Subject: Drive wheel modules for a round robot vacuum

Hello,

We assemble a household robot vacuum for a large appliance brand that reviews our supply contract every year. We need its drive wheel modules, left and right: 200,000 pairs a year. Volumes may move between plants at each review, so the two sides should share as many parts as they can, and standard items should be available from more than one source.

The robot weighs 3 kg, with about 14 N on each driven wheel. It must run at 0.25 m/s while each wheel gives 0.25 N m, and each wheel must reach 1.05 N m to free itself. Our main board supplies 12 V, limited to 1.5 A a side. It needs each wheel's travel and direction, in steps of 0.5 mm or finer.

The wheels must follow the floor. Pushed in, a wheel may stand at most 10 mm out of the underside; hanging, at least 30 mm. A tension spring that stays in the robot pushes each wheel down. It pulls up to 30 N along the robot, toward the wheel, and its open hook takes a post of up to 5 mm. A hand on the robot can briefly put 100 N on each wheel.

Each module has 130 mm along the robot, 95 mm across and 70 mm above the underside. The pair may weigh 400 g.

The chassis is tooled. It has three posts for 2.6 mm tapping screws. From the first, the second lies 40.4 mm toward the wheel and 9.9 mm outward, the third 8.6 and 69.4 mm. Their faces are 8.3, 6.8 and 24 mm above the underside. Two holes for 2.2 mm pegs lie at 18.6 and −2.1 mm, and at 0.6 and 66.9 mm. The board's connector has six contacts at 1.5 mm: motor plus, A, B, 5 V, ground, motor minus.

The robot works indoors among dust, lint and hair. Our service people swap a module whole, with a screwdriver.

Regards,
Purchasing engineering

The designer's answer:

## What the wheel has to do

At 0.25 m/s a 70 mm wheel turns at 68 rpm. The 1.05 N m peak is 30 N at the tread, more than a 14 N wheel load can grip on a flat floor, so it matters when the lugs catch on something.

Three loads size the structure:

- 14 N on the wheel in service.
- 100 N on the wheel, briefly, with the arm against its inner stop.
- 30 N from the spring, against the outer stop.

## Folding drive and suspension into the room

| Choice | Taken | Alternative | Why it loses |
|---|---|---|---|
| Suspension | The gearbox is the swing arm, on one pin | Vertical slide | With friction of 0.3 and the tyre 30 mm to one side, the bearing length is at least 2 × 0.3 × 30 = 18 mm. With 20 mm of travel, 38 mm of rail lies open to lint |
| Motor | Beside the wheel, on the same side of the gearbox | On the far side | The arm grows from 59 to about 81 mm wide, and the motor runs into the third screw post |
| Wheel | 70 mm | 80 mm | Standing 8.6 mm out when pushed in, it reaches 71.4 mm above the underside; 70 is allowed |
| Reduction | Four spur stages | Three | Each stage needs 4:1. With 11 teeth of module 0.8, the last wheel has 44 teeth and a 35.2 mm pitch circle; the gearbox is 31.4 mm wide inside |

The motor and wheel axes are 56 mm apart, which leaves about 3 mm between the fitted tyre and the motor cup. The hinge lies 62.2 mm from the axle. A swing of 25° moves the wheel from 8.6 to 35.4 mm out of the underside. The tyre's stretch on its rim adds about 0.75 mm to both.

## Motor and ratio

I take a 12 V brushed motor of the common 365 size: 6,400 rpm without load, and 25 mN m at 1.5 A. I assume 70% gear efficiency.

- Peak torque asks for 1.05 / (0.025 × 0.7) = 60:1.
- Rated torque takes 5.5 mN m. The motor then turns at 6,400 × (1 − 5.5/25) = 4,990 rpm, so the speed allows up to 4,990 / 68 = 73:1.

The stages 21:47, 14:45, 13:42 and 11:31 give 65.5:1. With 15:44 in the second stage, on the same centres, it would be 59.8:1, and the peak would come to 1.046 N m, a hair short and with no reserve. Modules rise from 0.4 to 0.8 as the torque rises. The last two stages have 25° stub teeth, which are thicker at the root. At the motor's 1.5 A the wheel gets 0.025 × 0.7 × 65.5 = 1.15 N m. The last mesh then carries 1.15 / 0.0124 = 93 N, and the pinion's root bears 93 / (7.2 × 0.8 × 0.38) = 42 MPa. Acetal yields at about 65.

All teeth are straight, so the gears leave their moulds by a plain pull. A helical first stage would run more quietly.

The compound gears turn on hardened 2 mm pins, held at both ends. The last stage sits in a deeper well beside the wheel, so the gearbox, without its caps and skirt, is at most 13.5 mm deep toward the motor and 19.7 mm at the wheel.

## Carrying the wheel on one side

The axle runs in two bronze bushes whose centres are 19.6 mm apart. The tyre's middle overhangs the first by 5.8 mm. At 100 N that bush takes 100 × (19.6 + 5.8) / 19.6 = 130 N, about 6 MPa on its bore.

The output gear is pressed on a square, so it has no lost motion, and a clip holds it. A steel shim between hub and bush takes the thrust one way, and the gear on a ring in the housing takes it the other way.

Hair is the enemy here. The housing's round skirt runs in the wheel's recess with about 0.6 mm of radial gap. Behind it a felt ring wipes the hub, so the shim and bush lie behind the felt. The disc's screws go in from the gearbox side and leave the wheel's other face closed.

## Stopping the arm

Pushed in, the wheel has a lever of 59.5 mm about the hinge, and the front toe 12.4 mm. So 100 N becomes 100 × 59.5 / 12.4 = 480 N on the toe and 580 N on the pin. This load, and not the 14 N of service, shapes the parts:

- The housing's knuckle is 23 mm long and stands on a box with 2.4 mm walls. The box's corners are the toes.
- The bracket has lugs 7 and 4 mm wide on either side of the knuckle. Less their draft, they bear 580 / (10.6 × 3.96) = 14 MPa on average. A third lug holds the pin's clip.
- Ribs on the sole's inner face lead the stop loads to the screws.

The spring's pull has a lever of about 44 mm about the hinge. At full pull that gives 1.3 N m, against 14 × 0.0616 = 0.86 N m from the floor.

## Pieces, and what their processes ask

At 200,000 pairs, moulds suit nearly every shaped piece. Only bracket, housing and cover are made left and right. All other pieces are shared, turned over on the other side.

| Piece | Material | Process | What it asks |
|---|---|---|---|
| Bracket, housing, cover | ABS | Injection moulded; knuckle bore reamed | Draft, mostly 1.4 to 2.6 mm walls, cored bosses |
| Hub | ABS | Moulded over the axle | A knurl to grip |
| Wheel disc | ABS | Injection moulded | Gate hidden under the tyre |
| Tyre | Natural rubber, 50 Shore A | Press moulded | Parting between the lug rows |
| Gears 1 and 3, output gear | Acetal | Injection moulded | Cored webs, three gates |
| Gear 2 | PA6 | Injection moulded | The same |
| Motor pinion | Brass C360 | Turned, hobbed | H7 bore for the press |
| Axle | C10C steel | Cold formed, grooved, case hardened, ground | Stepped journals |
| Hinge pin | C10C steel | Headed, groove rolled, zinc plated | Plain shank |
| Seal | Felt | Die cut | Flat ring |
| Encoder board | FR4 | Etched, reflowed | One round board |

Aluminium in place of the roughly 39 g of ABS in each bracket, housing and cover set would add about 60 g a side and break the mass limit.

Motor, bushes, gear pins, clips, screws, shim, magnet and connectors are bought.

## Counting travel, and the lead

A 14-pole magnet on the motor's rear shaft turns over two Hall sensors set 64.3° apart, a pole pair and a quarter. The sensors aren't in the model yet. That gives 7 × 4 × 65.5 = 1,834 counts a turn, or 220 / 1,834 = 0.12 mm each, with direction.

The board is soldered to the motor's terminals. Six 24 AWG wires run from it to the main board, with a loop for the swing. Their contacts are rated 2.5 A.

## Building and replacing it

1. Press the pinion on the motor, solder on the board and press on the magnet.
2. Press bush, felt and pins into the housing. Fit the motor with two screws.
3. Stretch the tyre on the hub and screw on the disc.
4. Pass the axle, with its shim, through the housing. Press on the output gear and clip it.
5. Drop in gears 3, 1 and 2 with grease. Press the second bush into the cover and close it with six screws.
6. Set the bracket over the knuckle, push in the hinge pin and clip it. Plug in the lead.

In the field, the module comes free once three screws, one plug and the spring's hook are undone.

## Check against the brief

- **Speed, 0.25 m/s at 0.25 N m:** met by calculation, 0.28 m/s.
- **Peak, 1.05 N m at 1.5 A:** not shown. The 1.15 N m rests on an assumed 70% efficiency, and below 64% a caught wheel may not free itself. A warm winding also draws less than 1.5 A at 12 V. Both are to be measured; if the torque falls short, the ratio must rise toward 73:1. The output gear's square is highly loaded: half of each 2.8 mm flat bears, over 6.2 mm, so 1.15 N m puts 1,150 / (6.2 × 2.8² / 2) = 47 MPa on it on average. If the pressure rises evenly to the corners, it is 1.5 × 47 = 71 MPa there, past acetal's 65. The gear needs a steel insert or a thicker axle, then a test at that torque.
- **Travel steps, 0.5 mm:** 0.12 mm by calculation; the two sensors must still be added to the board.
- **Wheel out of the underside, 10 and 30 mm:** about 9.4 and 36 mm with the tyre stretched on its rim. The second is met, the first not certain: 0.1 mm of scatter at the front toe moves the wheel by 0.1 × 59.5 / 12.4 = 0.5 mm, and its stop scatters too. The stop must be some 0.2 mm shorter, which brings the wheel in by 1 mm more, and first samples are to be measured.
- **Room, 130 × 95 × 70 mm:** met over the whole swing, about 116 × 83 × 62 mm without the lead.
- **Mass, 400 g:** estimated at 320 to 350 g; to be weighed.
- **Spring, 30 N:** the post is 4.9 mm at its root, within the hook's 5 mm. It bears 11 MPa with the hook under the finger, against a yield of 42, but creep under the lasting pull governs and is to be tested. If the post leans, the finger must hold the hook lower.
- **Following the floor:** open. At full pull the spring presses a wheel down with 1.3 / 0.0616 = 21 N, more than the 14 N on it. If it still pulls that hard at the outer stop, the wheel stays there. At ride height the pull should be about 14 × 0.0616 / 0.044 = 20 N; the buyer has to give the spring's rate and length.
- **100 N press:** to be tested. I estimate 41 MPa in the bracket's sharp corners, against a yield of 42. That leaves nothing for scatter, so these corners must be rounded before release. It is a limit for a short press only, and the hinge pin's bending needs the same test. A lasting load should stay near 30 N until tests show more.
- **Chassis posts, pegs and contact order:** met in place and order, with the bosses' faces at 8.3, 6.8 and 24 mm. The pegs reach only 0.5 mm past the bosses beside them, so the height of their holes is to be asked. Connector bodies are to be checked against the supplier's drawing.
- **Dust and hair:** to be tested.
- **Shared parts, swap by screwdriver:** met; only bracket, housing and cover differ, and three screws hold a module.
- **Standard items:** met for bushes, pins, clips and screws. Second sources for the motor with its rear shaft, the magnet and the connectors are still to be found.

Known weak spots:

- The teeth and the output gear's square rely on the board's current limit. At the 2.1 A of a full battery, the teeth's 42 MPa becomes 59, and the square's average of 47 becomes 66, just past acetal's yield.
- The last gear pair is acetal on acetal, so its wear needs a life test.
- Play in the hinge lets the wheel shake by an estimated 0.4 mm each way.

design.py (build123d, millimetres) builds the pieces and their assembly, and ends with product, the parts list, where each made piece names the folder of its shop programs. Its other words: bodies: what moves as one, the first standing still; cables: drawn only; show: about six seconds of the product at work; stands: false if it is held, hung or bolted down; mounted: what a wall, door or bench holds; part_of: the larger machine; yearly: how many are made in a year; spec: the ratings, loads, sizes and flows of such a product; tolerances: datums, sizes and fits that matter, by piece. Part 1 of 2:

FILE: design.py
"""Drive wheel modules of a robot vacuum, left and right.

A module is drawn as the left one: z along the axle toward the cover, from the wheel's inner face; x along the arm toward the wheel.
"""
import functools
import math

from build123d import *


WALL, DRAFT, LEAD = 1.6, 1, 0.3  # mouldings: wall, draft in degrees, lead-in chamfer
SLOPE = math.tan(math.radians(DRAFT))
SHUT_OFF = 3  # lean in degrees where a mould's halves shut on each other

# Tyre and wheel
TYRE_R, TYRE_ROOT_R, RIM_R, TYRE_W = 35, 32.8, 30.4, 17
TYRE_BORE_R = 29.6
LUGS, LUG_TOP, LUG_BASE = 18, 4.6, 6.4  # in each of two staggered rows
BEAD_R, BEAD_W, BEAD_NIP, BEAD_KEYS = 26.6, 2.4, 0.1, 8  # inner rib, clamped between hub and disc
RECESS_R, RECESS_Z = 22.6, -8  # depth
WEB_Z = RECESS_Z - WALL
HUB_R, HUB_TOP, HUB_END = 4.8, -5.8, -15.2
DOME, RING_GROOVES, GROOVE_W, GROOVE_DEPTH = 0.8, (5.3, 26.4), 0.8, 0.4
WHEEL_SCREWS, WHEEL_SCREW_R, WHEEL_SCREW_D, WHEEL_PILOT, WHEEL_BOSS_R = 4, 15, 2.6, 1.95, 2.6
WHEEL_SCREW_L, WHEEL_SEAT_Z = 9.5, -6

# Gear train in PTFE grease, from the motor to the wheel: module, pinion teeth, wheel teeth, profile shift
STAGES = ((0.4, 21, 47, 0.3), (0.5, 14, 45, 0.3), (0.6, 13, 42, 0.2), (0.8, 11, 31, 0.2))
# Tooth forms: pressure angle; addendum, dedendum and the height of the root's round, in modules
HOBBED, STANDARD, STUB = (20, 1, 1.25, 0.4), (20, 1, 1.35, 0.4), (25, 0.9, 1.2, 0.3)
# Of each stage's pinion and wheel. At stall the stub teeth bear 42 MPa in acetal and 32 in nylon, about two thirds of yield or less
FORMS = ((HOBBED, STANDARD), (STANDARD, STANDARD), (STUB, STUB), (STUB, STUB))
BACKLASH = 0.2  # of a pair, in modules
SHAFT_WAYS = (24, -38.6, 21, -7.7)  # direction from each shaft to the next
CENTRES = [m * (z1 + z2) / 2 for m, z1, z2, _ in STAGES]
SHAFTS = [tuple(-sum(c * f(math.radians(a)) for c, a in zip(CENTRES[k:], SHAFT_WAYS[k:])) for f in (math.cos, math.sin)) for k in range(5)]
MOTOR_AT, AXLE_AT = SHAFTS[0], SHAFTS[4]
RATIO = math.prod(z2 / z1 for _, z1, z2, _ in STAGES)
GEAR_LEVELS = ((10.8, 13.9, 17.9), (17.7, 14.9, 10), (14.6, 10.2, 2.7))  # wheel's back, wheel's face, pinion's end
OUTPUT_Z, OUTPUT_W, OUTPUT_HUB_W, GEAR_WEB, GEAR_RIM, END_PLAY = 2.7, 7.2, 6.5, 1.5, 1.4, 0.1
GATES, GATE_PAD_AT, GATE_PAD_R = 3, 3.6, 0.8  # pin gates on each gear's hub or on pads joined to it, where their stubs run free
PINION_Z, PINION_W, PINION_BORE = 10.45, 3.8, 2.28
PIN_D, PIN_GRIP, PIN_BOSS_R, GEAR_BORE = 2, 1.97, 2.3, 2.1
COVER_SEAT = 2.08  # a pin's seat in the cover, with room for the scatter of two mouldings
BORE_BAND, PILOT_BAND = 0.032, 0.05  # plus or minus, on the pins' bores in housing and gears, and on the motor's pilot
PIN_SEATS = ((8, 12), (3, 18), (-1, 18))  # foot and length of each pin

# Axle and its bearings
AXLE_D, JOURNAL_D, RUNNING, AXLE_SQUARE, SQUARE_GRIP = 5, 4, 0.03, 4.1, 0.04
AXLE_START, AXLE_END, KNURL_END = -13.8, 19.6, -6.6
CLIP_GROOVE, CLIP_D, CLIP_T = 3.2, 7, 0.6  # DIN 6799 3.2
CLIP_Z = OUTPUT_Z + OUTPUT_HUB_W + 0.05
MAIN_BUSH, MAIN_BUSH_Z, COVER_BUSH = (5, 9, 5), -5.2, (4, 8, 4)
CRUSH_RIBS, CRUSH = 8, 0.05
SHIM = (5, 8, 0.5)
# A felt ring wipes the hub's boss, outside the shim and the bush; as cut, and squeezed by 14% between boss and collar
SEAL_D, SEAL_BORE, SEAL_T, SEAL_Z = 15.4, 9, 1.5, -7.4
COLLAR_BORE, COLLAR_WALL, GREASE_POCKET = 15, 1.2, (9, 1.4)

# Gearbox
ARM_L, ARM_R, SIDE = 55, 17.1, 1.4  # between the centres of its round ends; half width at the seam; side wall
WELL_Z, BASE_Z, SEAM_Z, TOP_Z = 0.8, 7, 14, 20.5
WELL_R, LIP_H, LIP_W, LIP_PLAY = 24.6, 0.5, 0.65, 0.1
SKIRT_R, SKIRT_ROUND, SKIRT_Z = 22, 0.6, -4  # depth
EAR_R = 3.9
COVER_SCREW_D, COUNTERBORE_D = 2.2, 5.3
COVER_SCREW_L, COVER_PILOT, SCREW_BOSS_R, UNDER_HEAD = 8, 1.6, 2.25, 1.3
SEAT_Z, NOSE_SEAT_Z = 19.3, 16.4
# x, y, seat of the head, direction of the nearest wall
COVER_SCREWS = ((0.4, 15.8, SEAT_Z, 90), (7.2, -15.5, SEAT_Z, -65), (-31.4, 13.2, SEAT_Z, 90), (-21.3, -13.3, SEAT_Z, -90), (-49, -13, SEAT_Z, -90), (-67.8, 1.3, NOSE_SEAT_Z, 175))
CREASE_X, RAMP_ANGLE, NOSE_DROP, NOSE_FALL = -54.2, 35, 1.5, (0.11, 0.045)  # the nose falls along and across the arm
RAMP_BLEND, CREASE_BLEND, COUNTERBORE_ROUND = 2.5, 0.8, 0.3
CAP_R, AXLE_CAP_R, CAP_H = 3, 4.4, 1.8
CUP_R, CUP_Z = 16.9, -7  # depth
HOOK_AT, HOOK_R, HOOK_WEB, HOOK_TOP, FINGER_L, FINGER_T, FINGER_WAY = (-68, -22.4), 2.3, 2.4, 15.5, 4.6, 2.2, 188
HOOK_ROOT = ((-66, -8), (-54, -13.8))
HOOK_RIBS, HOOK_RIB_Z = ((95, 231), (-10, 263)), 1  # directions of their ends from the post and from the motor

# Suspension hinge
HINGE_AT, HINGE_BORE, HINGE_PLAY, LUG_PLAY = (-58.3, 21.7), 4, 0.04, 0.1  # straight bores: the knuckle's is reamed, the lugs' are moulded
HINGE_D = HINGE_BORE - HINGE_PLAY
KNUCKLE_R, KNUCKLE_START, KNUCKLE_END = 4, -14, 9
TILT_OUT, TRAVEL = 28.5, 25  # angle between arm and sole with the wheel fully out; swing from there
# The knuckle stands on a box of two cells, whose corners are the toes that end the swing.
# 100 N on the wheel puts 480 N on the front toe and 580 N on the pin; the chassis spring's 30 N puts 90 N on the rear toe
BOX_WALL, CELL_ROUND, TOE_PAD = 2.4, 1, 2.5
RAMP_Y, RAMP_FALL, STRUT_Z = -10.5, 0.55, -3  # the cup's rim and the front strut ramp out to the knuckle's end
FRONT_TOE, REAR_TOE = (-13.2, -3, 172), (15.4, 3.8, 46)  # x of its tip and y of its face as it lies on the bracket; where its strut meets the cup
LUG_R, LUG_W, FAR_LUG_W, LUG_GAP, CLIP_LUG_W, CLIP_SLOT = 4.2, 4, 7, 0.1, 2.4, 2.4
MAIN_LUG_Z, FAR_LUG_Z = KNUCKLE_START - LUG_GAP - LUG_W, KNUCKLE_END + LUG_GAP
HINGE_PIN_Z = MAIN_LUG_Z - CLIP_SLOT - CLIP_LUG_W
HINGE_HEAD, HINGE_PIN_L, HINGE_GROOVE_Z = (6.4, 1.5), 39, CLIP_LUG_W + 0.1  # with its clip off, the pin is drawn out by its head
HINGE_CLIP_WAY = 215  # the clip goes in from the front, between two lugs

# Bracket, about the hinge: x toward the wheel, y out of the robot's floor
SOLE_Y, SOLE_T, EDGE_H, FOOT_Y, TAB_T = 8.3, 2.6, 3.2, -13.3, 2.5
# x, z and corner radius of its outline
SOLE_PLAN = ((-16, -45.8, 5), (33.6, -45.8, 11), (34, -20.2, 4), (28, -19.2, 0), (20.6, -17.5, 1), (20.6, 0, 0.6), (9.4, 5, 2), (10.3, 21.3, 0), (9.4, 27, 1.5),
             (7, 27.6, 1), (4, 31, 1.5), (-6, 30.8, 8), (-13.4, 26, 0.6), (-16.6, 4, 10), (-14.2, -28, 12), (-18.2, -37, 3))
CREASE_Z, SIDE_FALL, KNEE_Z, KNEE_FALL = 5.5, 0.33, 22, 0.4  # the sole slopes away toward the robot's rim
DROOP_X, DROOP_R, SCOOP_Z, SCOOP_SPREAD, SCOOP_X, SCOOP_R = 1, 52, -13, 13, -3, 24
WALL_Z = TOP_Z + 0.8  # the bracket's side wall clears the cover
TAB_PLAN = ((-15.2, 25.4, 0.5), (-12.4, 25.4), (-6, 30), (3.2, 30), (3.2, 37.2, 3), (-15.2, 37.2, 6))
MOUNT_HOLE, MOUNT_BORE, MOUNT_BOSS_R = 3, 5.6, 4.2  # for 2.6 mm tapping screws with 4.9 mm heads, into the chassis
MOUNTS, TAB_HOLE, TAB_BOSS = ((-11.6, -36.4, 0), (28.8, -26.5, 1.5)), (-3, 33), (3.3, 2.4)  # x, z, y of the boss's foot
TAB_PEG, SOLE_PEG, PEG_R = (-11, 30.5, -16.2), (7, -38.5, -0.5), 1.1  # they locate it in the chassis
# The stops, and the ribs that lead their load to the screws
FRONT_STOP_X, REAR_STOP_X, STOP_W, REAR_STOP_END, MOTOR_GAP = -12.4, 14.4, 2.6, -1, 0.8
BEAM_Z, CLIP_RIB_Z, FAR_RIB_Z = MAIN_LUG_Z + LUG_W / 2, HINGE_PIN_Z + CLIP_LUG_W / 2, FAR_LUG_Z + LUG_W / 2
# Two ends in x and z, y of the foot, thickness; the first is the main lug
SOLE_RIBS = (((-11.6, BEAM_Z), (5, BEAM_Z), -5.6, LUG_W), ((5, BEAM_Z), (14.5, BEAM_Z), -5, 2.6), ((14.5, BEAM_Z), (25.8, -23.8), -3, 3.2),
             ((-12, CLIP_RIB_Z), (6, CLIP_RIB_Z), -3.4, 1.8), ((6, CLIP_RIB_Z), (24.8, -27.6), -3.4, 2), ((6, BEAM_Z), (6, CLIP_RIB_Z), -3.2, 2),
             ((FRONT_STOP_X, BEAM_Z), (-11.6, -33), -2.8, 3.2), ((FRONT_STOP_X, FAR_RIB_Z), (-11.4, 25.4), -5, 2.2), ((FRONT_STOP_X, FAR_RIB_Z), (-3, FAR_RIB_Z), -3.4, 2.2),
             ((3, FAR_RIB_Z), (8, FAR_RIB_Z), 0.8, 2), ((-3.2, FAR_RIB_Z), (-3.2, 24), -2, 1.6), ((3.2, FAR_RIB_Z), (3.2, 24), -1, 1.6), ((18.8, -18.9), (18.8, -1.5), 0, 1.6))

# Motor, encoder and lead
MOTOR_D, MOTOR_CAN, MOTOR_CAP, MOTOR_BOSS, MOTOR_BOSS_H, REAR_BOSS = 27.7, 32.6, 1.4, 10, 2, 8  # size 365
MOTOR_SHAFT, MOTOR_SHAFT_OUT, MOTOR_SCREW_R, MOTOR_SCREW_D, MOTOR_SCREW_L = 2.3, 8, 8, 2.5, 4
MOTOR_SEAT_Z = BASE_Z + 1.3  # the screws, coated with thread lock, enter the motor by 2.7 of the 3 mm allowed
FLUX_RING_D, FLUX_RING = 29.6, (-3, -31)
TERMINAL_R, TERMINAL, INSULATOR = 12, (2.8, 0.4, 3.6), (5.6, 2, 0.6)  # the insulators keep the board's copper off the end cap
BOARD_D, BOARD_T, BOARD_TAB, BOARD_HOLE, TERMINAL_SLOT = 30, 1.2, (17.3, 14), 8.4, (3.8, 1)
BOARD_Z = BASE_Z - MOTOR_CAN - MOTOR_CAP - INSULATOR[2]
HALL_R, HALL_WAYS = 8.2, (18, -46.3)  # a pole pair and a quarter apart
MAGNET_D, MAGNET_T, MAGNET_HUB, MAGNET_GAP = 19.5, 3, (6.4, 1.8), 2.2
MAGNET_Z = BOARD_Z - BOARD_T - MAGNET_GAP
CONTACTS = ("M+", "A", "B", "VIN", "GND", "M-")  # the same in the socket and in all four plugs
WAYS, PITCH, WIRE_D = len(CONTACTS), 1.5, 1
SOCKET, SOCKET_ANCHOR, PLUG, PLUG_IN, PLUG_GRIP = (6, 12, 3.7), (2.6, 0.4, 2.4), (5, 9, 2.5), 4, 0.04

AXLE_HEIGHT = TYRE_R
FRAMES = {1: Pos(0, 0, AXLE_HEIGHT) * Rot(90, 0, 0) * Rot(0, 0, -19.5),
          -1: Pos(53, 23.3, AXLE_HEIGHT + 38.6) * Rot(0, 0, -34.6) * Rot(105, 0, 0) * Rot(0, 0, -38.8)}
LEFT, RIGHT = 1, -1
TILT, SPIN = {LEFT: 25.5, RIGHT: TILT_OUT}, {LEFT: 3, RIGHT: 8}
# The ribbon beyond the board's plug: centre, direction, direction across it, pitch
RIBBONS = {LEFT: (((-79.8, 1.6, -25), (-0.1, 0.35, 0.9), (0, 1, -0.2), 1.2), ((-77.5, 11, -14), (-0.1, 0.45, 0.9), (0.7, 0.7, -0.3), 1.1),
                  ((-82.2, 17.9, 0), (-0.35, 0.4, 0.85), (0.75, 0.66, 0), 1.1), ((-91.9, 26.1, 17), (-0.6, 0.45, 0.65), (0.7, 0.7, 0), 1.1)),
           RIGHT: (((-80.2, 1, -25.4), (-0.1, 0.35, 0.9), (0, 1, -0.15), 1.2), ((-77, 8, -18), (0.35, 0.5, 0.8), (0.1, 0.8, -0.55), 1.05),
                   ((-74.6, 14, -8), (0, 0.45, 0.9), (0, 0.9, -0.4), 1.05), ((-81.5, 20.5, -1), (-0.95, 0.2, -0.2), (0.2, 1, 0), 1.05),
                   ((-88.5, 22.2, -9.5), (-0.55, 0.15, -0.75), (0.15, 1, 0), 1.1))}
FREE_PLUGS = {LEFT: ((-101.5, 31.5, 18), (-0.45, 0.45, -0.77), (0.74, 0.67, -0.04)), RIGHT: ((-95.2, 23.7, -20), (-0.6, 0.12, -0.79), (0.2, 1, 0))}


def polar(r, angle, about=(0, 0)):
    return about[0] + r * math.cos(math.radians(angle)), about[1] + r * math.sin(math.radians(angle))


def turned(profile, at=(0, 0), mode=Mode.ADD, rounds=()):
    """Revolves (r, z) corners about z at a place; rounds are (corner's index, radius)."""
    with BuildSketch(Plane.XZ) as section:
        Polygon(*profile, align=None)
        for k, radius in rounds:
            fillet(section.vertices().sort_by_distance((*profile[k], 0))[0], radius)
    add(Pos(*at) * revolve(section.sketch, Axis.Z, mode=Mode.PRIVATE), mode=mode)


def post(at, r, root, tip, mode=Mode.ADD):
    """A drafted boss or core of radius r at its tip."""
    turned([(0, root), (r + SLOPE * abs(tip - root), root), (r, tip), (0, tip)], at, mode)


def bore(at, d, mouth, end, drafted=False):
    """A hole with a lead-in, of diameter d at its end."""
    way, r = math.copysign(LEAD, end - mouth), d / 2 + drafted * 0.6 * SLOPE * abs(end - mouth)
    turned([(0, mouth), (r + LEAD, mouth), (r, mouth + way), (d / 2, end), (0, end)], at, Mode.SUBTRACT)


def bush_seat(d, mouth, end):
    """A drafted pocket on the axle, with straight crush ribs that grip the bush."""
    bore(AXLE_AT, d + 0.1, mouth, end, drafted=True)
    start = mouth + math.copysign(2 * LEAD, end - mouth)
    with BuildSketch(Plane.XY.offset(end), mode=Mode.PRIVATE) as ribs:
        with PolarLocations(d / 2, CRUSH_RIBS):
            Rectangle(1, 1)
        Circle(d / 2 - CRUSH, mode=Mode.SUBTRACT)
    extrude(ribs.sketch, start - end, dir=(0, 0, 1))


def drawn(sketch, root, tip, mode=Mode.ADD, draft=DRAFT):
    """Extrudes a sketch along z from its root, narrowing toward its tip."""
    prism = Solid.extrude(Pos(0, 0, root) * sketch.face(), (0, 0, tip - root))
    sides = prism.faces().filter_by(lambda f: abs(f.normal_at().Z) < 0.5)
    add(prism.draft(sides, Plane((0, 0, root), z_dir=(0, 0, tip - root)), draft), mode=mode)


def bar(a, b, width):
    """A rib in plan, with round ends."""
    with BuildSketch(mode=Mode.PRIVATE) as plan:
        SlotCenterPoint(((a[0] + b[0]) / 2, (a[1] + b[1]) / 2), b, width)
    return plan.sketch


def teeth(module, count, shift, form):
    """An involute gear's outline with round roots, and a tooth on +x."""
    angle, addendum, dedendum, root_round = form
    alpha, pitch = math.radians(angle), module * count / 2
    base, root, tip = pitch * math.cos(alpha), pitch - module * (dedendum - shift), pitch + module * (addendum + shift)
    involute = lambda r: math.tan(math.acos(base / r)) - math.acos(base / r)
    half = lambda r: math.degrees((math.pi / 2 + 2 * shift * math.tan(alpha) - BACKLASH / 2) / count + involute(pitch) - involute(r))
    foot = root + root_round * module
    start = max(base, foot)
    radii = [start + (tip - start) * f for f in (0, 0.15, 0.4, 0.7, 1)]
    edges = []
    for k in range(count):
        a, step = 360 * k / count, 360 / count
        for way in (-1, 1):
            edges.append(Edge.make_spline([Vector(polar(r, a + way * half(r))) for r in radii]))
            if start > foot:
                edges.append(Edge.make_line(polar(foot, a + way * half(start)), polar(start, a + way * half(start))))
        edges.append(Edge.make_three_point_arc(polar(tip, a - half(tip)), polar(tip, a), polar(tip, a + half(tip))))
        edges.append(Edge.make_three_point_arc(polar(foot, a + half(start)), polar(root, a + step / 2), polar(foot, a + step - half(start))))
    return Face(Wire(edges))


def rim_inside(stage):
    module, _, count, shift = STAGES[stage]
    return module * (count / 2 - FORMS[stage][1][2] - shift) - GEAR_RIM


# ---------------------------------------------------------------- gearbox

def arm_outline(inset):
    """The gearbox in plan at its seam, with an ear at each of the two screws beside the axle."""
    with BuildSketch(mode=Mode.PRIVATE) as plan:
        with Locations((-ARM_L / 2, 0)):
            SlotCenterToCenter(ARM_L, 2 * (ARM_R - inset))
        with Locations(*(s[:2] for s in COVER_SCREWS[:2])):
            Circle(EAR_R - inset)
        corners = [v for v in plan.vertices() if any(abs(math.dist((v.X, v.Y), s[:2]) - EAR_R + inset) < 1e-4 for s in COVER_SCREWS[:2])
                   and abs(math.hypot(max(v.X, 0), v.Y) - ARM_R + inset) < 1e-4]
        fillet(corners, 1.2 + inset)
    return plan.sketch


def gear_room(inset):
    """The inside in plan, less the screw bosses, which are joined to the walls."""
    with BuildSketch(mode=Mode.PRIVATE) as plan:
        with Locations((-ARM_L / 2, 0)):
            SlotCenterToCenter(ARM_L, 2 * (ARM_R - inset))
        for x, y, _, way in COVER_SCREWS:
            add(bar((x, y), polar(6, way, (x, y)), 2 * SCREW_BOSS_R + 0.2), mode=Mode.SUBTRACT)
    return plan.sketch


def on_arm(x, y, tilt):
    """Where a point of the bracket lies on the arm at that tilt."""
    return polar(math.hypot(x, y), math.degrees(math.atan2(y, x)) - tilt, HINGE_AT)


def box_walls():
    """Centre lines of the hinge box's front and rear wall, from the knuckle over the toe to the motor cup."""
    half, tilt_in = BOX_WALL / 2, TILT_OUT - TRAVEL
    (front_x, front_y, front_way), (rear_x, rear_y, rear_way) = FRONT_TOE, REAR_TOE
    front = [HINGE_AT, on_arm(front_x + TOE_PAD, front_y - half, tilt_in), on_arm(front_x, front_y - half, tilt_in), polar(CUP_R - half, front_way, MOTOR_AT)]
    rear = [on_arm(0, rear_y - half, TILT_OUT), on_arm(rear_x, rear_y - half, TILT_OUT), polar(CUP_R - half, rear_way, MOTOR_AT)]
    return front, rear


def box_outline():
    front, rear = box_walls()
    with BuildSketch(mode=Mode.PRIVATE) as plan:
        Polygon(*rear[::-1], *front, MOTOR_AT, align=None)
        offset(amount=BOX_WALL / 2)
        with Locations(HINGE_AT):
            Circle(KNUCKLE_R)
        fillet(plan.vertices().sort_by_distance((*polar(KNUCKLE_R, 175, HINGE_AT), 0))[0], 5)
    return plan.sketch


def box_cell(wall):
    """The hollow between one of those walls and the cup, with round corners."""
    with BuildSketch(mode=Mode.PRIVATE) as plan:
        Polygon(*wall, MOTOR_AT, align=None)
        offset(amount=-BOX_WALL / 2 - CELL_ROUND, kind=Kind.INTERSECTION)
        for at, r in ((MOTOR_AT, CUP_R + 0.1), (HINGE_AT, KNUCKLE_R + 0.2)):
            with Locations(at):
                Circle(r + CELL_ROUND, mode=Mode.SUBTRACT)
        offset(amount=CELL_ROUND)
    return plan.sketch


def cut_ramp(rim):
    """Cuts all beyond a rim away, but for the ramp that carries the knuckle."""
    with BuildSketch(Plane((*HINGE_AT, 0), polar(1, 90 - TILT_OUT), polar(1, -TILT_OUT)), mode=Mode.PRIVATE) as waste:
        Polygon((-40, rim), (RAMP_Y - RAMP_FALL * (rim - KNUCKLE_START), rim), (RAMP_Y, KNUCKLE_START), (-40, KNUCKLE_START), align=None)
    extrude(waste.sketch, 32, both=True, mode=Mode.SUBTRACT)


@functools.cache
def make_left_housing():
    floor, well_floor, lip_top = BASE_Z + WALL, WELL_Z + WALL, SEAM_Z + LIP_H
    with BuildPart() as room:
        drawn(gear_room(SIDE), lip_top, well_floor, draft=0.6 * DRAFT)
        turned([(WELL_R - SIDE - 0.15, well_floor), (WELL_R - SIDE, floor), (90, floor), (90, well_floor)], mode=Mode.SUBTRACT)
    with BuildPart() as housing:
        # Tray, with a well for the last stage
        drawn(arm_outline(-SLOPE * 0.6 * (SEAM_Z - WELL_Z)), WELL_Z, SEAM_Z, draft=0.6 * DRAFT)
        turned([(WELL_R - 0.15, WELL_Z), (WELL_R, BASE_Z), (90, BASE_Z), (90, WELL_Z)], mode=Mode.SUBTRACT)
        drawn(arm_outline(SIDE - LIP_W), SEAM_Z, lip_top)
        # Skirt that runs in the wheel's recess, and its ribs
        turned([(0, well_floor), (SKIRT_R, well_floor), (SKIRT_R - 0.12, SKIRT_Z), (SKIRT_R - 1.4, SKIRT_Z), (SKIRT_R - 1.52, WELL_Z), (0, WELL_Z)], rounds=[(1, SKIRT_ROUND)])
        for way in range(28, 360, 72):
            drawn(bar(polar(6, way), polar(SKIRT_R - 1, way), 1.1), WELL_Z, WELL_Z - 3)
        # Motor cup and hinge box; a web at the floor closes the box's cells
        cup = FLUX_RING_D / 2 + 0.1
        drawn(box_outline(), BASE_Z, KNUCKLE_END)
        add(room.part, mode=Mode.SUBTRACT)
        drawn(box_outline(), BASE_Z, KNUCKLE_START, draft=0.6 * DRAFT)
        cut_ramp(STRUT_Z)
        turned([(0, BASE_Z), (CUP_R + 0.15, BASE_Z), (CUP_R - 0.07, KNUCKLE_START), (0, KNUCKLE_START)], MOTOR_AT)
        turned([(0, BASE_Z), (cup, BASE_Z), (cup + 0.22, KNUCKLE_START + 0.4), (cup + 0.5, KNUCKLE_START), (0, KNUCKLE_START)], MOTOR_AT, Mode.SUBTRACT)
        cut_ramp(CUP_Z)
        with Locations((*MOTOR_AT, CUP_Z)):
            Cone(cup + 0.5, cup, 0.7, 180, rotation=(0, 0, 180 - TILT_OUT), align=None, mode=Mode.SUBTRACT)
        for wall in box_walls():
            drawn(box_cell(wall), KNUCKLE_START, BASE_Z, Mode.SUBTRACT, 0.6 * DRAFT)
        for mouth in (KNUCKLE_START, KNUCKLE_END):
            bore(HINGE_AT, HINGE_BORE, mouth, (KNUCKLE_START + KNUCKLE_END) / 2)
        # Spring lever, post and retaining finger
        with BuildSketch(mode=Mode.PRIVATE) as lever:
            Polygon(HOOK_ROOT[0], polar(HOOK_R - 0.2, 135, HOOK_AT), polar(HOOK_R - 0.2, -50, HOOK_AT), HOOK_ROOT[1], align=None)
            with Locations((-ARM_L, 0)):
                Circle(ARM_R - SIDE / 2, mode=Mode.SUBTRACT)
        drawn(lever.sketch, BASE_Z, BASE_Z + HOOK_WEB)
        for at_post, at_cup in HOOK_RIBS:
            drawn(bar(polar(HOOK_R - 0.6, at_post, HOOK_AT), polar(CUP_R - 0.5, at_cup, MOTOR_AT), 1.3), BASE_Z, HOOK_RIB_Z)
        turned([(0, BASE_Z), (HOOK_R + 0.15, BASE_Z), (HOOK_R, HOOK_TOP), (0, HOOK_TOP)], HOOK_AT, rounds=[(2, 0.6)])
        post(HOOK_AT, 0.9, BASE_Z, HOOK_TOP - WALL, Mode.SUBTRACT)
        finger_tip = polar(FINGER_L, FINGER_WAY, HOOK_AT)
        with BuildSketch(mode=Mode.PRIVATE) as finger:
            add(bar(HOOK_AT, finger_tip, FINGER_T))
            Polygon(polar(HOOK_R - 0.2, FINGER_WAY - 65, HOOK_AT), finger_tip, polar(HOOK_R - 0.2, FINGER_WAY + 65, HOOK_AT), align=None)
        drawn(finger.sketch, HOOK_TOP - FINGER_T, HOOK_TOP - 0.2)
        post(finger_tip, 0.9, HOOK_TOP - FINGER_T, HOOK_TOP - FINGER_T - 1.4)
        # Motor face: 10 mm pilot, two M2.5 at 16 mm
        bore(MOTOR_AT, MOTOR_BOSS + 0.1, BASE_Z, floor)
        screws = [polar(MOTOR_SCREW_R, way, MOTOR_AT) for way in (90, -90)]
        drawn(bar(*screws, 5.4), floor, MOTOR_SEAT_Z, Mode.SUBTRACT)
        with Locations(*(Pos(*at, floor) for at in screws)):
            Hole(MOTOR_SCREW_D / 2 + 0.15, WALL)
        # Seats of the gear pins
        for at, levels, (foot, _), under in zip(SHAFTS[1:], GEAR_LEVELS, PIN_SEATS, (BASE_Z, BASE_Z, WELL_Z)):
            post(at, PIN_BOSS_R, under + WALL, min(levels) - END_PLAY)
            if foot < under:
                post(at, PIN_BOSS_R, under, foot - 1.2)
            bore(at, PIN_GRIP, min(levels) - END_PLAY, foot)
        # Bush seat, the collar that holds the felt, and the output gear's thrust ring round a pocket of grease
        collar, felt_seat = COLLAR_BORE / 2, SEAL_Z + SEAL_T
        post(AXLE_AT, MAIN_BUSH[1] / 2 + WALL, WELL_Z, felt_seat)
        turned([(collar - 0.1, WELL_Z), (collar + COLLAR_WALL + 0.2, WELL_Z), (collar + COLLAR_WALL + 0.05, SEAL_Z - 0.1), (collar + LEAD, SEAL_Z - 0.1), (collar, SEAL_Z - 0.1 + LEAD)])
        post(AXLE_AT, GREASE_POCKET[0] / 2 + 1.6, well_floor, OUTPUT_Z - END_PLAY)
        bush_seat(MAIN_BUSH[1], felt_seat, MAIN_BUSH_Z + MAIN_BUSH[2])
        bore(AXLE_AT, GREASE_POCKET[0], OUTPUT_Z - END_PLAY, OUTPUT_Z - END_PLAY - GREASE_POCKET[1])
        with Locations((0, 0, OUTPUT_Z)):
            Hole(AXLE_D / 2 + 0.5, 4)
        # Screw bosses; the two tall ones are cored from below
        for x, y, seat, _ in COVER_SCREWS:
            post((x, y), SCREW_BOSS_R, lip_top, seat - UNDER_HEAD)
            bore((x, y), COVER_PILOT, seat - UNDER_HEAD, max(seat - COVER_SCREW_L - 1.5, BASE_Z + 0.9), drafted=True)
        for x, y, *_ in COVER_SCREWS[:2]:
            post((x, y), 1.5, WELL_Z, floor, Mode.SUBTRACT)
    return housing.part


def cut_nose(lower):
    """Cuts the short ramp and the sloping nose beyond the crease, with a blend between them."""
    ramp = Plane((CREASE_X + 0.3 * lower, 0, TOP_Z - lower), z_dir=(-math.tan(math.radians(RAMP_ANGLE)), 0, 1))
    nose = Plane((CREASE_X, 0, TOP_Z - NOSE_DROP - lower), z_dir=(-NOSE_FALL[0], NOSE_FALL[1], 1))
    above = [plane * Pos(-60, -60) * Solid.make_box(120, 120, 30) for plane in (ramp, nose)]
    cutter = (above[0] & above[1]).solid()
    valley = cutter.edges().sort_by_distance(nose.origin)[0]
    add(cutter.fillet(RAMP_BLEND + lower, [valley]), mode=Mode.SUBTRACT)


@functools.cache
def make_left_cover():
    ceiling = TOP_Z - WALL
    with BuildPart() as room:
        drawn(arm_outline(SIDE), SEAM_Z, ceiling, draft=0.6 * DRAFT)
        cut_nose(WALL)
        for x, y, seat, _ in COVER_SCREWS:
            post((x, y), COUNTERBORE_D / 2 + 1, TOP_Z, seat - UNDER_HEAD, Mode.SUBTRACT)
        drawn(arm_outline(SIDE - LIP_W - LIP_PLAY), SEAM_Z, SEAM_Z + LIP_H + 0.1)
    with BuildPart() as cover:
        drawn(arm_outline(0), SEAM_Z, TOP_Z)
        cut_nose(0)
        fillet(cover.faces().sort_by(Axis.Z)[-1].edges().sort_by_distance((CREASE_X, 0, TOP_Z))[0], CREASE_BLEND)
        walls = cover.faces().filter_by(lambda f: abs(f.normal_at().Z) < 0.1)
        fillet([e for f in walls for e in f.edges() if e.bounding_box().min.Z > SEAM_Z + 1], 0.4)
        add(room.part, mode=Mode.SUBTRACT)
        # Blind caps over the pins and the axle
        for at, r in zip(SHAFTS[1:], (CAP_R, CAP_R, CAP_R, AXLE_CAP_R)):
            turned([(0, ceiling), (r + 0.8, ceiling), (r + 0.8, TOP_Z), (r + 0.06, TOP_Z), (r, TOP_Z + CAP_H), (0, TOP_Z + CAP_H)], at, rounds=[(3, 0.6), (4, 0.6)])
        # Each seat ends just over its pin and keeps it in; a long boss is cored on beyond that
        for at, levels, (foot, length) in zip(SHAFTS[1:], GEAR_LEVELS, PIN_SEATS):
            seat_end = foot + length + 2 * END_PLAY
            post(at, PIN_BOSS_R, ceiling, max(levels) + END_PLAY)
            bore(at, COVER_SEAT, max(levels) + END_PLAY, seat_end)
            if seat_end < ceiling:
                post(at, 0.55, seat_end, TOP_Z + CAP_H - WALL, Mode.SUBTRACT)
        post(AXLE_AT, COVER_BUSH[1] / 2 + 1.4, ceiling, ceiling - COVER_BUSH[2])
        bush_seat(COVER_BUSH[1], ceiling - COVER_BUSH[2], ceiling)
        post(AXLE_AT, JOURNAL_D / 2 + 0.8, ceiling, TOP_Z + CAP_H - WALL, Mode.SUBTRACT)
        for x, y, seat, _ in COVER_SCREWS:
            turned([(0, TOP_Z), (COUNTERBORE_D / 2 + 0.2, TOP_Z), (COUNTERBORE_D / 2, seat), (COVER_SCREW_D / 2 + 0.1, seat),
                    (COVER_SCREW_D / 2 + 0.1, seat - UNDER_HEAD), (0, seat - UNDER_HEAD)], (x, y), Mode.SUBTRACT)
            fillet(cover.edges().filter_by(lambda e: e.is_closed).sort_by_distance((x, y, TOP_Z + 4))[0], COUNTERBORE_ROUND)
    return cover.part


# ---------------------------------------------------------------- bracket

def sole_height(x, z):
    """The sole: flat, with a drooping, scooped front and a side that slopes away in two steps."""
    bend = lambda s, blend: (s + math.hypot(s, blend)) / 2
    side = SIDE_FALL * bend(z - CREASE_Z, 1.5) + KNEE_FALL * bend(z - KNEE_Z, 3)
    droop = max(DROOP_X - x, 0) ** 2 / (2 * DROOP_R) * (1 + math.tanh((z - SCOOP_Z) / SCOOP_SPREAD)) / 2
    scoop = max(SCOOP_X - x, 0) ** 2 / (2 * SCOOP_R) * math.exp(-((z - SCOOP_Z) / SCOOP_SPREAD) ** 2)
    return SOLE_Y - side - droop - scoop


@functools.cache
def below_sole(depth):
    """All that lies more than depth inside the sole's face."""
    xs, sections = range(-24, 41, 4), []
    for z in range(-54, 43, 3):
        top = [Vector(x, sole_height(x, z) - depth, z) for x in xs]
        corners = [top[-1], Vector(xs[-1], -45, z), Vector(xs[0], -45, z), top[0]]
        sections.append(Wire([Edge.make_spline(top, parameters=list(xs)), *(Edge.make_line(a, b) for a, b in zip(corners, corners[1:]))]))
    return Solid.make_loft(sections)


UPRIGHT = Rot(-90, 0, 0)  # turns a feature drawn along z, with its plan in (x, -z), to stand along y


def upright(corners, root, tip, inset=0):
    """A drafted prism along y over (x, z, radius) corners."""
    with BuildPart(mode=Mode.PRIVATE) as prism:
        with BuildSketch(mode=Mode.PRIVATE) as plan:
            Polygon(*((c[0], -c[1]) for c in corners), align=None)
            if inset:
                offset(amount=-inset, kind=Kind.INTERSECTION)
            for x, z, *radius in corners:
                if radius and radius[0] > inset:
                    fillet(plan.vertices().sort_by_distance((x, -z, 0))[0], radius[0] - inset)
        drawn(plan.sketch, root, tip, draft=DRAFT * 0.7)
    return UPRIGHT * prism.part


def pillar(x, z, r, root, tip):
    """A drafted boss or core along y, of radius r at its tip."""
    return Solid.make_cone(r + SLOPE * abs(tip - root), r, abs(tip - root), Plane((x, root, z), z_dir=(0, tip - root, 0)))


def oblong(x0, x1, z0, z1):
    return (x0, z0), (x1, z0), (x1, z1), (x0, z1)


@functools.cache
def bracket_hollow(wall):
    """The plan inside the bracket's edge, open where the arm passes."""
    return upright(SOLE_PLAN, FOOT_Y - 0.5, SOLE_Y + 1, wall) + upright(oblong(4, 24, 3.5, WALL_Z), FOOT_Y - 0.5, SOLE_Y + 1)


def short_of_wall():
    """All on the motor's side of the side wall, whose two ends lean"""
    return Pos(0, SOLE_Y, WALL_Z) * Rot(-SHUT_OFF, 0, 0) * Pos(-40, -60, -90) * Solid.make_box(90, 80, 90)


def sole_rib(a, b, foot, thickness):
    with BuildPart(mode=Mode.PRIVATE) as rib:
        drawn(bar((a[0], -a[1]), (b[0], -b[1]), thickness), SOLE_Y, foot, draft=0.7 * DRAFT)
    return UPRIGHT * rib.part


@functools.cache
def make_left_bracket():
    with BuildPart() as fittings:
        # Ribs, cut away round the motor and over the chassis's bosses
        for rib in SOLE_RIBS:
            add(sole_rib(*rib))
        motor = Pos(MOTOR_AT[0] - HINGE_AT[0], MOTOR_AT[1] - HINGE_AT[1], KNUCKLE_START - 20)
        add(Rot(0, 0, TILT_OUT) * motor * Solid.make_cylinder(FLUX_RING_D / 2 + MOTOR_GAP, 21), mode=Mode.SUBTRACT)
        for x, z, foot in MOUNTS:
            add(Solid.make_cone(MOUNT_BOSS_R - 0.4, MOUNT_BOSS_R + 7, 7, Plane((x, foot + 0.1, z), z_dir=(0, -1, 0))), mode=Mode.SUBTRACT)
        # Stops, whose feet follow the toes' draft
        for x, end, (_, face, _) in ((FRONT_STOP_X, FAR_RIB_Z, FRONT_TOE), (REAR_STOP_X, REAR_STOP_END, REAR_TOE)):
            foot = Plane((x, face, BASE_Z), z_dir=(0, 1, -0.6 * SLOPE))
            add(sole_rib((x, BEAM_Z), (x, end), face - 1, STOP_W).split(foot))
        # Screw bosses, the two round lugs and a locating peg
        for x, z, foot in MOUNTS:
            add(pillar(x, z, MOUNT_BOSS_R, SOLE_Y, foot))
        add(upright(oblong(MOUNTS[0][0] - 0.6, MOUNTS[0][0] + 0.6, MOUNTS[0][1] - 6.5, MOUNTS[0][1]), SOLE_Y, MOUNTS[0][2] + 1.5))
        for z, width in ((HINGE_PIN_Z, CLIP_LUG_W), (FAR_LUG_Z, FAR_LUG_W)):
            with BuildSketch(Plane.XY.offset(z), mode=Mode.PRIVATE) as lug:
                Circle(LUG_R)
                Polygon((LUG_R, 0), (LUG_R + 0.4, SOLE_Y), (-LUG_R - 0.4, SOLE_Y), (-LUG_R, 0), align=None)
            add(extrude(lug.sketch, width, dir=(0, 0, 1), mode=Mode.PRIVATE) & upright(oblong(-5, 5, z, z + width), SOLE_Y, -LUG_R - 0.1))
        add(pillar(*SOLE_PEG[:2], PEG_R, SOLE_Y, SOLE_PEG[2]))
        add(below_sole(SOLE_T / 2), mode=Mode.INTERSECT)
    with BuildPart() as bracket:
        add(upright(SOLE_PLAN, FOOT_Y, SOLE_Y + 1))
        add(below_sole(0), mode=Mode.INTERSECT)
        fillet(bracket.faces().filter_by(GeomType.BSPLINE).sort_by(SortBy.AREA)[-1].edges(), 0.6)
        add(below_sole(EDGE_H) & short_of_wall(), mode=Mode.SUBTRACT)
        add(below_sole(SOLE_T) & bracket_hollow(WALL), mode=Mode.SUBTRACT)
        add(below_sole(SOLE_T - 0.6) & upright(oblong(7, 12, SEAM_Z - 0.5, WALL_Z - 0.1), FOOT_Y, SOLE_Y), mode=Mode.SUBTRACT)  # clears the cover's edge
        add(fittings.part.solids())
        # Tab with its screw boss and locating peg
        add(upright(TAB_PLAN, FOOT_Y, FOOT_Y + TAB_T))
        add(pillar(*TAB_HOLE, TAB_BOSS[0], FOOT_Y, FOOT_Y - TAB_BOSS[1]))
        add(pillar(*TAB_PEG[:2], PEG_R, FOOT_Y, TAB_PEG[2]))
        for x, z, seat in (*((x, z, foot + WALL) for x, z, foot in MOUNTS), (*TAB_HOLE, FOOT_Y + TAB_T)):
            add(pillar(x, z, MOUNT_BORE / 2, SOLE_Y + 1, seat), mode=Mode.SUBTRACT)
            add(pillar(x, z, MOUNT_HOLE / 2, seat, seat - TAB_T - TAB_BOSS[1]), mode=Mode.SUBTRACT)
        bore((0, 0), HINGE_D + LUG_PLAY, HINGE_PIN_Z, HINGE_PIN_Z + HINGE_PIN_L + 0.5)
    return bracket.part


def mirrored(left):
    with BuildPart() as right:
        add(left)
        mirror(about=Plane.XY, mode=Mode.REPLACE)
    return right.part


def make_right_housing():
    return mirrored(make_left_housing())


def make_right_cover():
    return mirrored(make_left_cover())


def make_right_bracket():
    return mirrored(make_left_bracket())


def make_hinge_pin():
    head_r, head_h, r = HINGE_HEAD[0] / 2, HINGE_HEAD[1], HINGE_D / 2
    with BuildPart() as pin:
        turned([(0, -head_h), (head_r, -head_h), (head_r, 0), (r, 0), (r, HINGE_PIN_L - 0.8), (r - 0.5, HINGE_PIN_L), (0, HINGE_PIN_L)], rounds=[(1, 0.4), (3, 0.2)])
        with BuildSketch(Plane.XY.offset(HINGE_GROOVE_Z)):
            Circle(head_r)
            Circle(CLIP_GROOVE / 2, mode=Mode.SUBTRACT)
        extrude(amount=CLIP_T + 0.1, mode=Mode.SUBTRACT)
    return pin.part


# ---------------------------------------------------------------- gears and axle

def make_pinion():
    module, count, _, shift = STAGES[0]
    with BuildPart() as pinion:
        extrude(teeth(module, count, shift, FORMS[0][0]), PINION_W, dir=(0, 0, 1))
        bore((0, 0), PINION_BORE, 0, PINION_W)
    return pinion.part


def compound_gear(k):
    """The wheel of stage k on z = 0, cored from its back, with the next stage's pinion on top."""
    back, face, end = GEAR_LEVELS[k]
    width, height = abs(face - back), abs(end - back)
    (module, _, count, shift), (next_module, next_count, _, next_shift) = STAGES[k:k + 2]
    with BuildPart() as gear:
        extrude(teeth(module, count, -shift, FORMS[k][1]), width, dir=(0, 0, 1))
        extrude(Pos(0, 0, width) * teeth(next_module, next_count, next_shift, FORMS[k + 1][0]), height - width, dir=(0, 0, 1))
        turned([(PIN_BOSS_R + 0.2, 0), (rim_inside(k), 0), (rim_inside(k) - 0.1, width - GEAR_WEB), (PIN_BOSS_R + 0.3, width - GEAR_WEB)], mode=Mode.SUBTRACT, rounds=[(2, 0.4), (3, 0.4)])
        for way in range(0, 360, 360 // GATES):
            drawn(bar(polar(PIN_BOSS_R, way), polar(GATE_PAD_AT, way), 2 * GATE_PAD_R), width - GEAR_WEB, 0)
        bore((0, 0), GEAR_BORE, 0, height / 2)
        bore((0, 0), GEAR_BORE, height, height / 2)
    return gear.part


def make_gear_1():
    return compound_gear(0)


def make_gear_2():
    return compound_gear(1)


def make_gear_3():
    return compound_gear(2)


def make_output_gear():
    module, _, count, shift = STAGES[3]
    with BuildPart() as gear:
        extrude(teeth(module, count, -shift, FORMS[3][1]), OUTPUT_W, dir=(0, 0, 1))
        # Cored round the hub, which ends under the rim so that the clip lies sunk
        turned([(0, OUTPUT_W), (rim_inside(3), OUTPUT_W), (rim_inside(3) - 0.1, GEAR_WEB + 0.3), (HUB_R + 0.1, GEAR_WEB + 0.3), (HUB_R, OUTPUT_HUB_W), (0, OUTPUT_HUB_W)],
               mode=Mode.SUBTRACT, rounds=[(2, 0.4), (3, 0.4)])
        for way in range(0, 360, 60):
            drawn(bar(polar(HUB_R - 0.6, way), polar(rim_inside(3) + 0.3, way), 1.2), GEAR_WEB, OUTPUT_HUB_W - 1)
        with BuildSketch() as seat:
            Circle((AXLE_D - RUNNING - SQUARE_GRIP) / 2)
            Rectangle(AXLE_SQUARE - SQUARE_GRIP, AXLE_SQUARE - SQUARE_GRIP, mode=Mode.INTERSECT)
        extrude(amount=OUTPUT_W, mode=Mode.SUBTRACT)
        chamfer(gear.faces().sort_by(Axis.Z)[0].inner_wires()[0].edges(), LEAD)
    return gear.part


def axle_profile():
    """Radius and z of the axle's corners, from the wheel's end."""
    seat, shaft, journal, groove = AXLE_D / 2, (AXLE_D - RUNNING) / 2, (JOURNAL_D - RUNNING) / 2, CLIP_GROOVE / 2
    return [(seat - LEAD, AXLE_START), (seat, AXLE_START + LEAD), (seat, KNURL_END), (shaft, KNURL_END + LEAD), (shaft, CLIP_Z - 0.05 - LEAD), (shaft - LEAD, CLIP_Z - 0.05),
            (groove, CLIP_Z - 0.05), (groove, CLIP_Z + CLIP_T + 0.05), (journal, CLIP_Z + CLIP_T + 0.05), (journal, AXLE_END - LEAD), (journal - LEAD, AXLE_END)]


def make_axle():
    with BuildPart() as axle:
        turned([(0, AXLE_START), *axle_profile(), (0, AXLE_END)])
        with Locations((0, 0, OUTPUT_Z)), PolarLocations(AXLE_SQUARE / 2 + 1, 4):
            Box(2, AXLE_D, OUTPUT_HUB_W, align=(Align.CENTER, Align.CENTER, Align.MIN), mode=Mode.SUBTRACT)
    return axle.part


def make_seal():
    with BuildPart() as seal:
        with BuildSketch():
            Circle(SEAL_D / 2)
            Circle(SEAL_BORE / 2, mode=Mode.SUBTRACT)
        extrude(amount=SEAL_T)
    return seal.part


# ---------------------------------------------------------------- wheel

BEAD_FACE = -(TYRE_W - BEAD_W) / 2 - BEAD_NIP  # where the hub's rim ends; the disc's ends as far from the other side
KEY_WAYS = [360 * (k + 0.5) / BEAD_KEYS for k in range(BEAD_KEYS)]
SCREW_WAYS = [360 * k / WHEEL_SCREWS for k in range(WHEEL_SCREWS)]


def make_hub():
    with BuildPart() as hub:
        turned([(0, HUB_TOP), (HUB_R - 0.05 - LEAD, HUB_TOP), (HUB_R - 0.05, HUB_TOP - LEAD), (HUB_R, RECESS_Z), (RECESS_R - 0.15, RECESS_Z), (RECESS_R, 0), (RIM_R, 0), (RIM_R - 0.1, BEAD_FACE), (RIM_R - 1.5, BEAD_FACE),
                (RIM_R - WALL, -WALL), (RECESS_R + WALL, -WALL), (RECESS_R + WALL - 0.15, WEB_Z), (HUB_R, WEB_Z), (HUB_R - 0.1, HUB_END), (0, HUB_END)],
               rounds=[(3, 0.5), (4, 0.6), (5, 0.4), (6, 0.3), (11, 0.5), (12, 0.5)])
        # Ribs behind the rim, whose ends key the tyre's bead, and ribs behind the web
        for way in KEY_WAYS:
            drawn(bar(polar(RECESS_R + 1, way), polar(RIM_R - 1, way), 1.2), -WALL, BEAD_FACE, draft=0.6 * DRAFT)
            drawn(bar(polar(RECESS_R + 1, way), polar(BEAD_R + 1.2, way), 1.05), BEAD_FACE, WEB_Z + 0.2, draft=0.6 * DRAFT)
            drawn(bar(polar(HUB_R - 0.5, way), polar(RECESS_R - 2, way), 1.1), WEB_Z, WEB_Z - 3)
        add(make_axle(), mode=Mode.SUBTRACT)  # moulded over the axle's knurl
        # Sockets that locate and drive the disc's bosses
        for way in SCREW_WAYS:
            at = polar(WHEEL_SCREW_R, way)
            post(at, WHEEL_BOSS_R + 1.5, RECESS_Z, WHEEL_SEAT_Z)
            bore(at, 2 * WHEEL_BOSS_R + 0.2, WEB_Z, WHEEL_SEAT_Z - WALL, drafted=True)
        with Locations((0, 0, WHEEL_SEAT_Z)), PolarLocations(WHEEL_SCREW_R, WHEEL_SCREWS):
            Hole(WHEEL_SCREW_D / 2 + 0.15, WALL)
    return hub.part

def make_wheel_disc():
    face, edge = -TYRE_W, -TYRE_W - BEAD_FACE
    crown = lambda r: face - DOME * (1 - (r / RING_GROOVES[1]) ** 2)
    with BuildPart() as disc:
        with BuildSketch(Plane.XZ) as section:
            with BuildLine():
                small, large = RING_GROOVES
                for inward in (0, WALL):
                    ThreePointArc(*((r, crown(r) + inward) for r in (small, (small + large) / 2, large)))
                Polyline((large, face), (RIM_R - 0.3, face), (RIM_R, face + 0.3), (RIM_R - 0.1, edge), (RIM_R - 1.5, edge), (RIM_R - WALL, face + WALL), (large, face + WALL))
                Polyline((small, crown(small)), (0, crown(small)), (0, crown(small) + WALL), (small, crown(small) + WALL))
            make_face()
            for r in RING_GROOVES:
                with Locations((r, crown(r) - 0.2)):
                    Trapezoid(GROOVE_W + 0.1, GROOVE_DEPTH + 0.2, 70, align=(Align.CENTER, Align.MIN), mode=Mode.SUBTRACT)
        revolve(axis=Axis.Z)
        for way in SCREW_WAYS:
            at = polar(WHEEL_SCREW_R, way)
            post(at, WHEEL_BOSS_R - 0.05, face + 0.5, WHEEL_SEAT_Z - WALL)
            bore(at, WHEEL_PILOT, WHEEL_SEAT_Z - WALL, face + 0.8, drafted=True)
    return disc.part


def make_tyre():
    middle, lead = -TYRE_W / 2, RIM_R - TYRE_BORE_R
    with BuildPart() as tyre:
        turned([(RIM_R, 0), (TYRE_ROOT_R, 0), (TYRE_ROOT_R, -TYRE_W), (RIM_R, -TYRE_W), (TYRE_BORE_R + 0.1, lead - TYRE_W), (TYRE_BORE_R, middle - BEAD_W / 2),
                (BEAD_R, middle - BEAD_W / 2), (BEAD_R, middle + BEAD_W / 2), (TYRE_BORE_R, middle + BEAD_W / 2), (TYRE_BORE_R + 0.1, -lead)])
        for side, stagger in ((0, 0), (-TYRE_W, 180 / LUGS)):
            with BuildSketch(Plane.XY.offset(middle)):
                with PolarLocations(0, LUGS, stagger):
                    Polygon((TYRE_ROOT_R - 0.5, -LUG_BASE / 2), (TYRE_R + 0.1, -LUG_TOP / 2), (TYRE_R + 0.1, LUG_TOP / 2), (TYRE_ROOT_R - 0.5, LUG_BASE / 2), align=None)
                Circle(TYRE_R, mode=Mode.INTERSECT)
            extrude(amount=side - middle)
        for way in KEY_WAYS:
            extrude(Pos(0, 0, middle) * bar(polar(BEAD_R - 1, way), polar(BEAD_R + 1.2, way), 1.3), BEAD_W / 2, both=True, mode=Mode.SUBTRACT)
    return tyre.part


# ---------------------------------------------------------------- encoder board

def make_encoder_board():
    with BuildPart() as board:
        with BuildSketch():
            Circle(BOARD_D / 2)
            Rectangle(*BOARD_TAB, align=(Align.MAX, Align.CENTER))
            Circle(BOARD_HOLE / 2, mode=Mode.SUBTRACT)
            with GridLocations(0, 2 * TERMINAL_R, 1, 2):
                SlotOverall(*TERMINAL_SLOT, mode=Mode.SUBTRACT)
        extrude(amount=BOARD_T)
    return board.part


# ---------------------------------------------------------------- bought parts

def make_motor():
    r, rear = MOTOR_D / 2, -MOTOR_CAN - MOTOR_CAP
    with BuildPart() as motor:
        turned([(0, MOTOR_BOSS_H), (MOTOR_BOSS / 2, MOTOR_BOSS_H), (MOTOR_BOSS / 2, 0), (r, 0), (r, FLUX_RING[0]), (FLUX_RING_D / 2, FLUX_RING[0]), (FLUX_RING_D / 2, FLUX_RING[1]),
                (r, FLUX_RING[1]), (r, -MOTOR_CAN), (r - 0.5, -MOTOR_CAN), (r - 0.5, rear),
                (REAR_BOSS / 2, rear), (REAR_BOSS / 2, rear - MOTOR_BOSS_H), (0, rear - MOTOR_BOSS_H)], rounds=[(1, 0.4), (3, 0.9), (12, 0.4)])
        Hole(MOTOR_SHAFT / 2 + 0.02)
        with GridLocations(0, 2 * MOTOR_SCREW_R, 1, 2):
            Hole(MOTOR_SCREW_D / 2, 4)
        with Locations((0, 0, rear)), GridLocations(0, 2 * TERMINAL_R, 1, 2):
            for size in (TERMINAL, INSULATOR):
                Box(*size, align=(Align.CENTER, Align.CENTER, Align.MAX))
    return motor.part


def make_motor_shaft():
    rear = MAGNET_Z - BASE_Z - MAGNET_T - MAGNET_HUB[1] - 0.5
    with BuildPart() as shaft:
        with Locations((0, 0, rear)):
            Cylinder(MOTOR_SHAFT / 2, MOTOR_SHAFT_OUT - rear, align=(Align.CENTER, Align.CENTER, Align.MIN))
        chamfer(shaft.edges().filter_by(GeomType.CIRCLE), LEAD)
    return shaft.part


def make_magnet_disc():
    hub_r, top = MAGNET_HUB[0] / 2, MAGNET_T + MAGNET_HUB[1]
    with BuildPart() as disc:
        turned([(0, 0), (MAGNET_D / 2, 0), (MAGNET_D / 2, MAGNET_T), (hub_r, MAGNET_T), (hub_r, top), (0, top)], rounds=[(2, 0.3), (4, 0.3)])
        bore((0, 0), MOTOR_SHAFT - 0.02, 0, top)
        with Locations((0, 0, MAGNET_T)), PolarLocations(7, 3, 72):
            Hole(1, 0.1)
    return disc.part


def plug_section(play):
    """The plug's body with its two key ribs, across x."""
    with BuildSketch(Plane.YZ, mode=Mode.PRIVATE) as section:
        Rectangle(PLUG[1] + play, PLUG[2] + play)
        with Locations((0, 0.6)):
            Rectangle(PLUG[1] + 0.6 + play, 0.8 + play)
    return section.sketch


def make_socket():
    """Side entry, with a soldered anchor at each end; its mouth is at x = 0 and faces -x."""
    with BuildPart() as socket:
        Box(*SOCKET, align=(Align.MIN, Align.CENTER, Align.CENTER))
        extrude(plug_section(-PLUG_GRIP), PLUG_IN, mode=Mode.SUBTRACT)
        with Locations((0.6, 0, -SOCKET[2] / 2)), GridLocations(0, SOCKET[1] + SOCKET_ANCHOR[1], 1, 2):
            Box(*SOCKET_ANCHOR, align=(Align.MIN, Align.CENTER, Align.MIN))
        with Locations((SOCKET[0], 0, -SOCKET[2] / 2)), GridLocations(0, PITCH, 1, WAYS):
            Box(0.8, 0.5, 0.5, align=(Align.MIN, Align.CENTER, Align.MIN))
    return socket.part


def make_plug():
    """The wires enter at x = 0; the contacts' lances catch in the windows on one face."""
    with BuildPart() as plug:
        extrude(plug_section(0), PLUG[0])
        chamfer(plug.faces().sort_by(Axis.X)[-1].edges().filter_by(Axis.Y).filter_by(lambda e: e.length > PLUG[1] - 0.1), LEAD)
        Box(PLUG[0] - PLUG_IN, PLUG[1] + 1, PLUG[2] + 0.4, align=(Align.MIN, Align.CENTER, Align.CENTER))
        with GridLocations(0, PITCH, 1, WAYS):
            Box(2, WIRE_D + 0.1, WIRE_D + 0.3, align=(Align.MIN, Align.CENTER, Align.CENTER), mode=Mode.SUBTRACT)
        with Locations((PLUG[0] - 1.8, 0, -PLUG[2] / 2)), GridLocations(0, PITCH, 1, WAYS):
            Box(1.6, 0.7, 0.6, mode=Mode.SUBTRACT)
    return plug.part


def pan_screw(d, length, head_d, head_h, tip_l, tip_d):
    with BuildPart() as screw:
        turned([(0, -length), (tip_d / 2, -length), (d / 2, tip_l - length), (d / 2, 0), (head_d / 2, 0), (head_d / 2, 0.55 * head_h), (0.33 * head_d, head_h), (0, head_h)], rounds=[(5, 0.6), (6, 0.6)])
        for plane in (Plane.XZ, Plane.YZ):
            with BuildSketch(plane):
                Polygon((-0.28 * head_d, head_h), (-0.08 * head_d, 0.3 * head_h), (0.08 * head_d, 0.3 * head_h), (0.28 * head_d, head_h), align=None)
            extrude(amount=0.06 * head_d, both=True, mode=Mode.SUBTRACT)
    return screw.part


def make_cover_screw():
    return pan_screw(COVER_SCREW_D, COVER_SCREW_L, 4.2, 1.8, 1.75, 0.4)


def make_wheel_screw():
    return pan_screw(WHEEL_SCREW_D, WHEEL_SCREW_L, 4.9, 2.15, 2.1, 0.5)


def make_motor_screw():
    return pan_screw(MOTOR_SCREW_D, MOTOR_SCREW_L, 5, 2.1, 0.3, 1.9)


def ring(inside, outside, length, edge=0):
    with BuildPart() as part:
        Cylinder(outside / 2, length, align=(Align.CENTER, Align.CENTER, Align.MIN))
        if inside:
            Hole(inside / 2)
        if edge:
            chamfer(part.edges().filter_by(GeomType.CIRCLE), edge)
    return part.part


def make_main_bush():
    return ring(*MAIN_BUSH, LEAD)


def make_cover_bush():
    return ring(*COVER_BUSH, LEAD)


def make_shim():
    return ring(*SHIM)


def make_gear_pin():
    return ring(0, PIN_D, PIN_SEATS[0][1], 0.2)


def make_long_gear_pin():
    return ring(0, PIN_D, PIN_SEATS[2][1], 0.2)


def make_clip():
    with BuildPart() as clip:
        with BuildSketch():
            Circle(CLIP_D / 2)
            Circle(CLIP_GROOVE / 2, mode=Mode.SUBTRACT)
            Polygon((0, -1.35), (1.2, -1.35), (CLIP_D / 2, -1.9), (CLIP_D / 2, 1.9), (1.2, 1.35), (0, 1.35), align=None, mode=Mode.SUBTRACT)
            with PolarLocations(CLIP_GROOVE / 2, 2, 120, 240):
                Circle(0.9, mode=Mode.SUBTRACT)
        extrude(amount=CLIP_T)
    return clip.part


# ---------------------------------------------------------------- places

def place(side, at=(0, 0), z=0, spin=0, over=False):
    """Where a piece that both modules share goes: the right module holds it turned over."""
    return FRAMES[side] * Pos(*at, side * z) * Rot(0, 0, spin) * Rot(180 * ((side == RIGHT) != over), 0, 0)


def point(side, x, y, z):
    return [round(v, 3) for v in (FRAMES[side] * Pos(x, y, side * z)).position]


def way(side, x, y, z):
    return [round(v, 5) for v in (Vector(point(side, 100 * x, 100 * y, 100 * z)) - Vector(point(side, 0, 0, 0))).normalized()]


def phase(side, k):
    """The angle at which shaft k meshes with the next one."""
    if k == 4:
        return SPIN[side]
    _, pinion, wheel, _ = STAGES[k]
    return SHAFT_WAYS[k] + 180 / pinion - (phase(side, k + 1) - SHAFT_WAYS[k] - 180) * wheel / pinion


def bracket_place(side):
    return FRAMES[side] * Pos(*HINGE_AT) * Rot(0, 0, -TILT[side])


def gear_place(side, k):
    back, _, end = GEAR_LEVELS[k]
    return place(side, SHAFTS[k + 1], back, phase(side, k + 1), over=end < back)


def socket_place(side):
    return place(side, MOTOR_AT, BOARD_Z, over=True) * Pos(-BOARD_TAB[0], 0, BOARD_T + SOCKET[2] / 2)
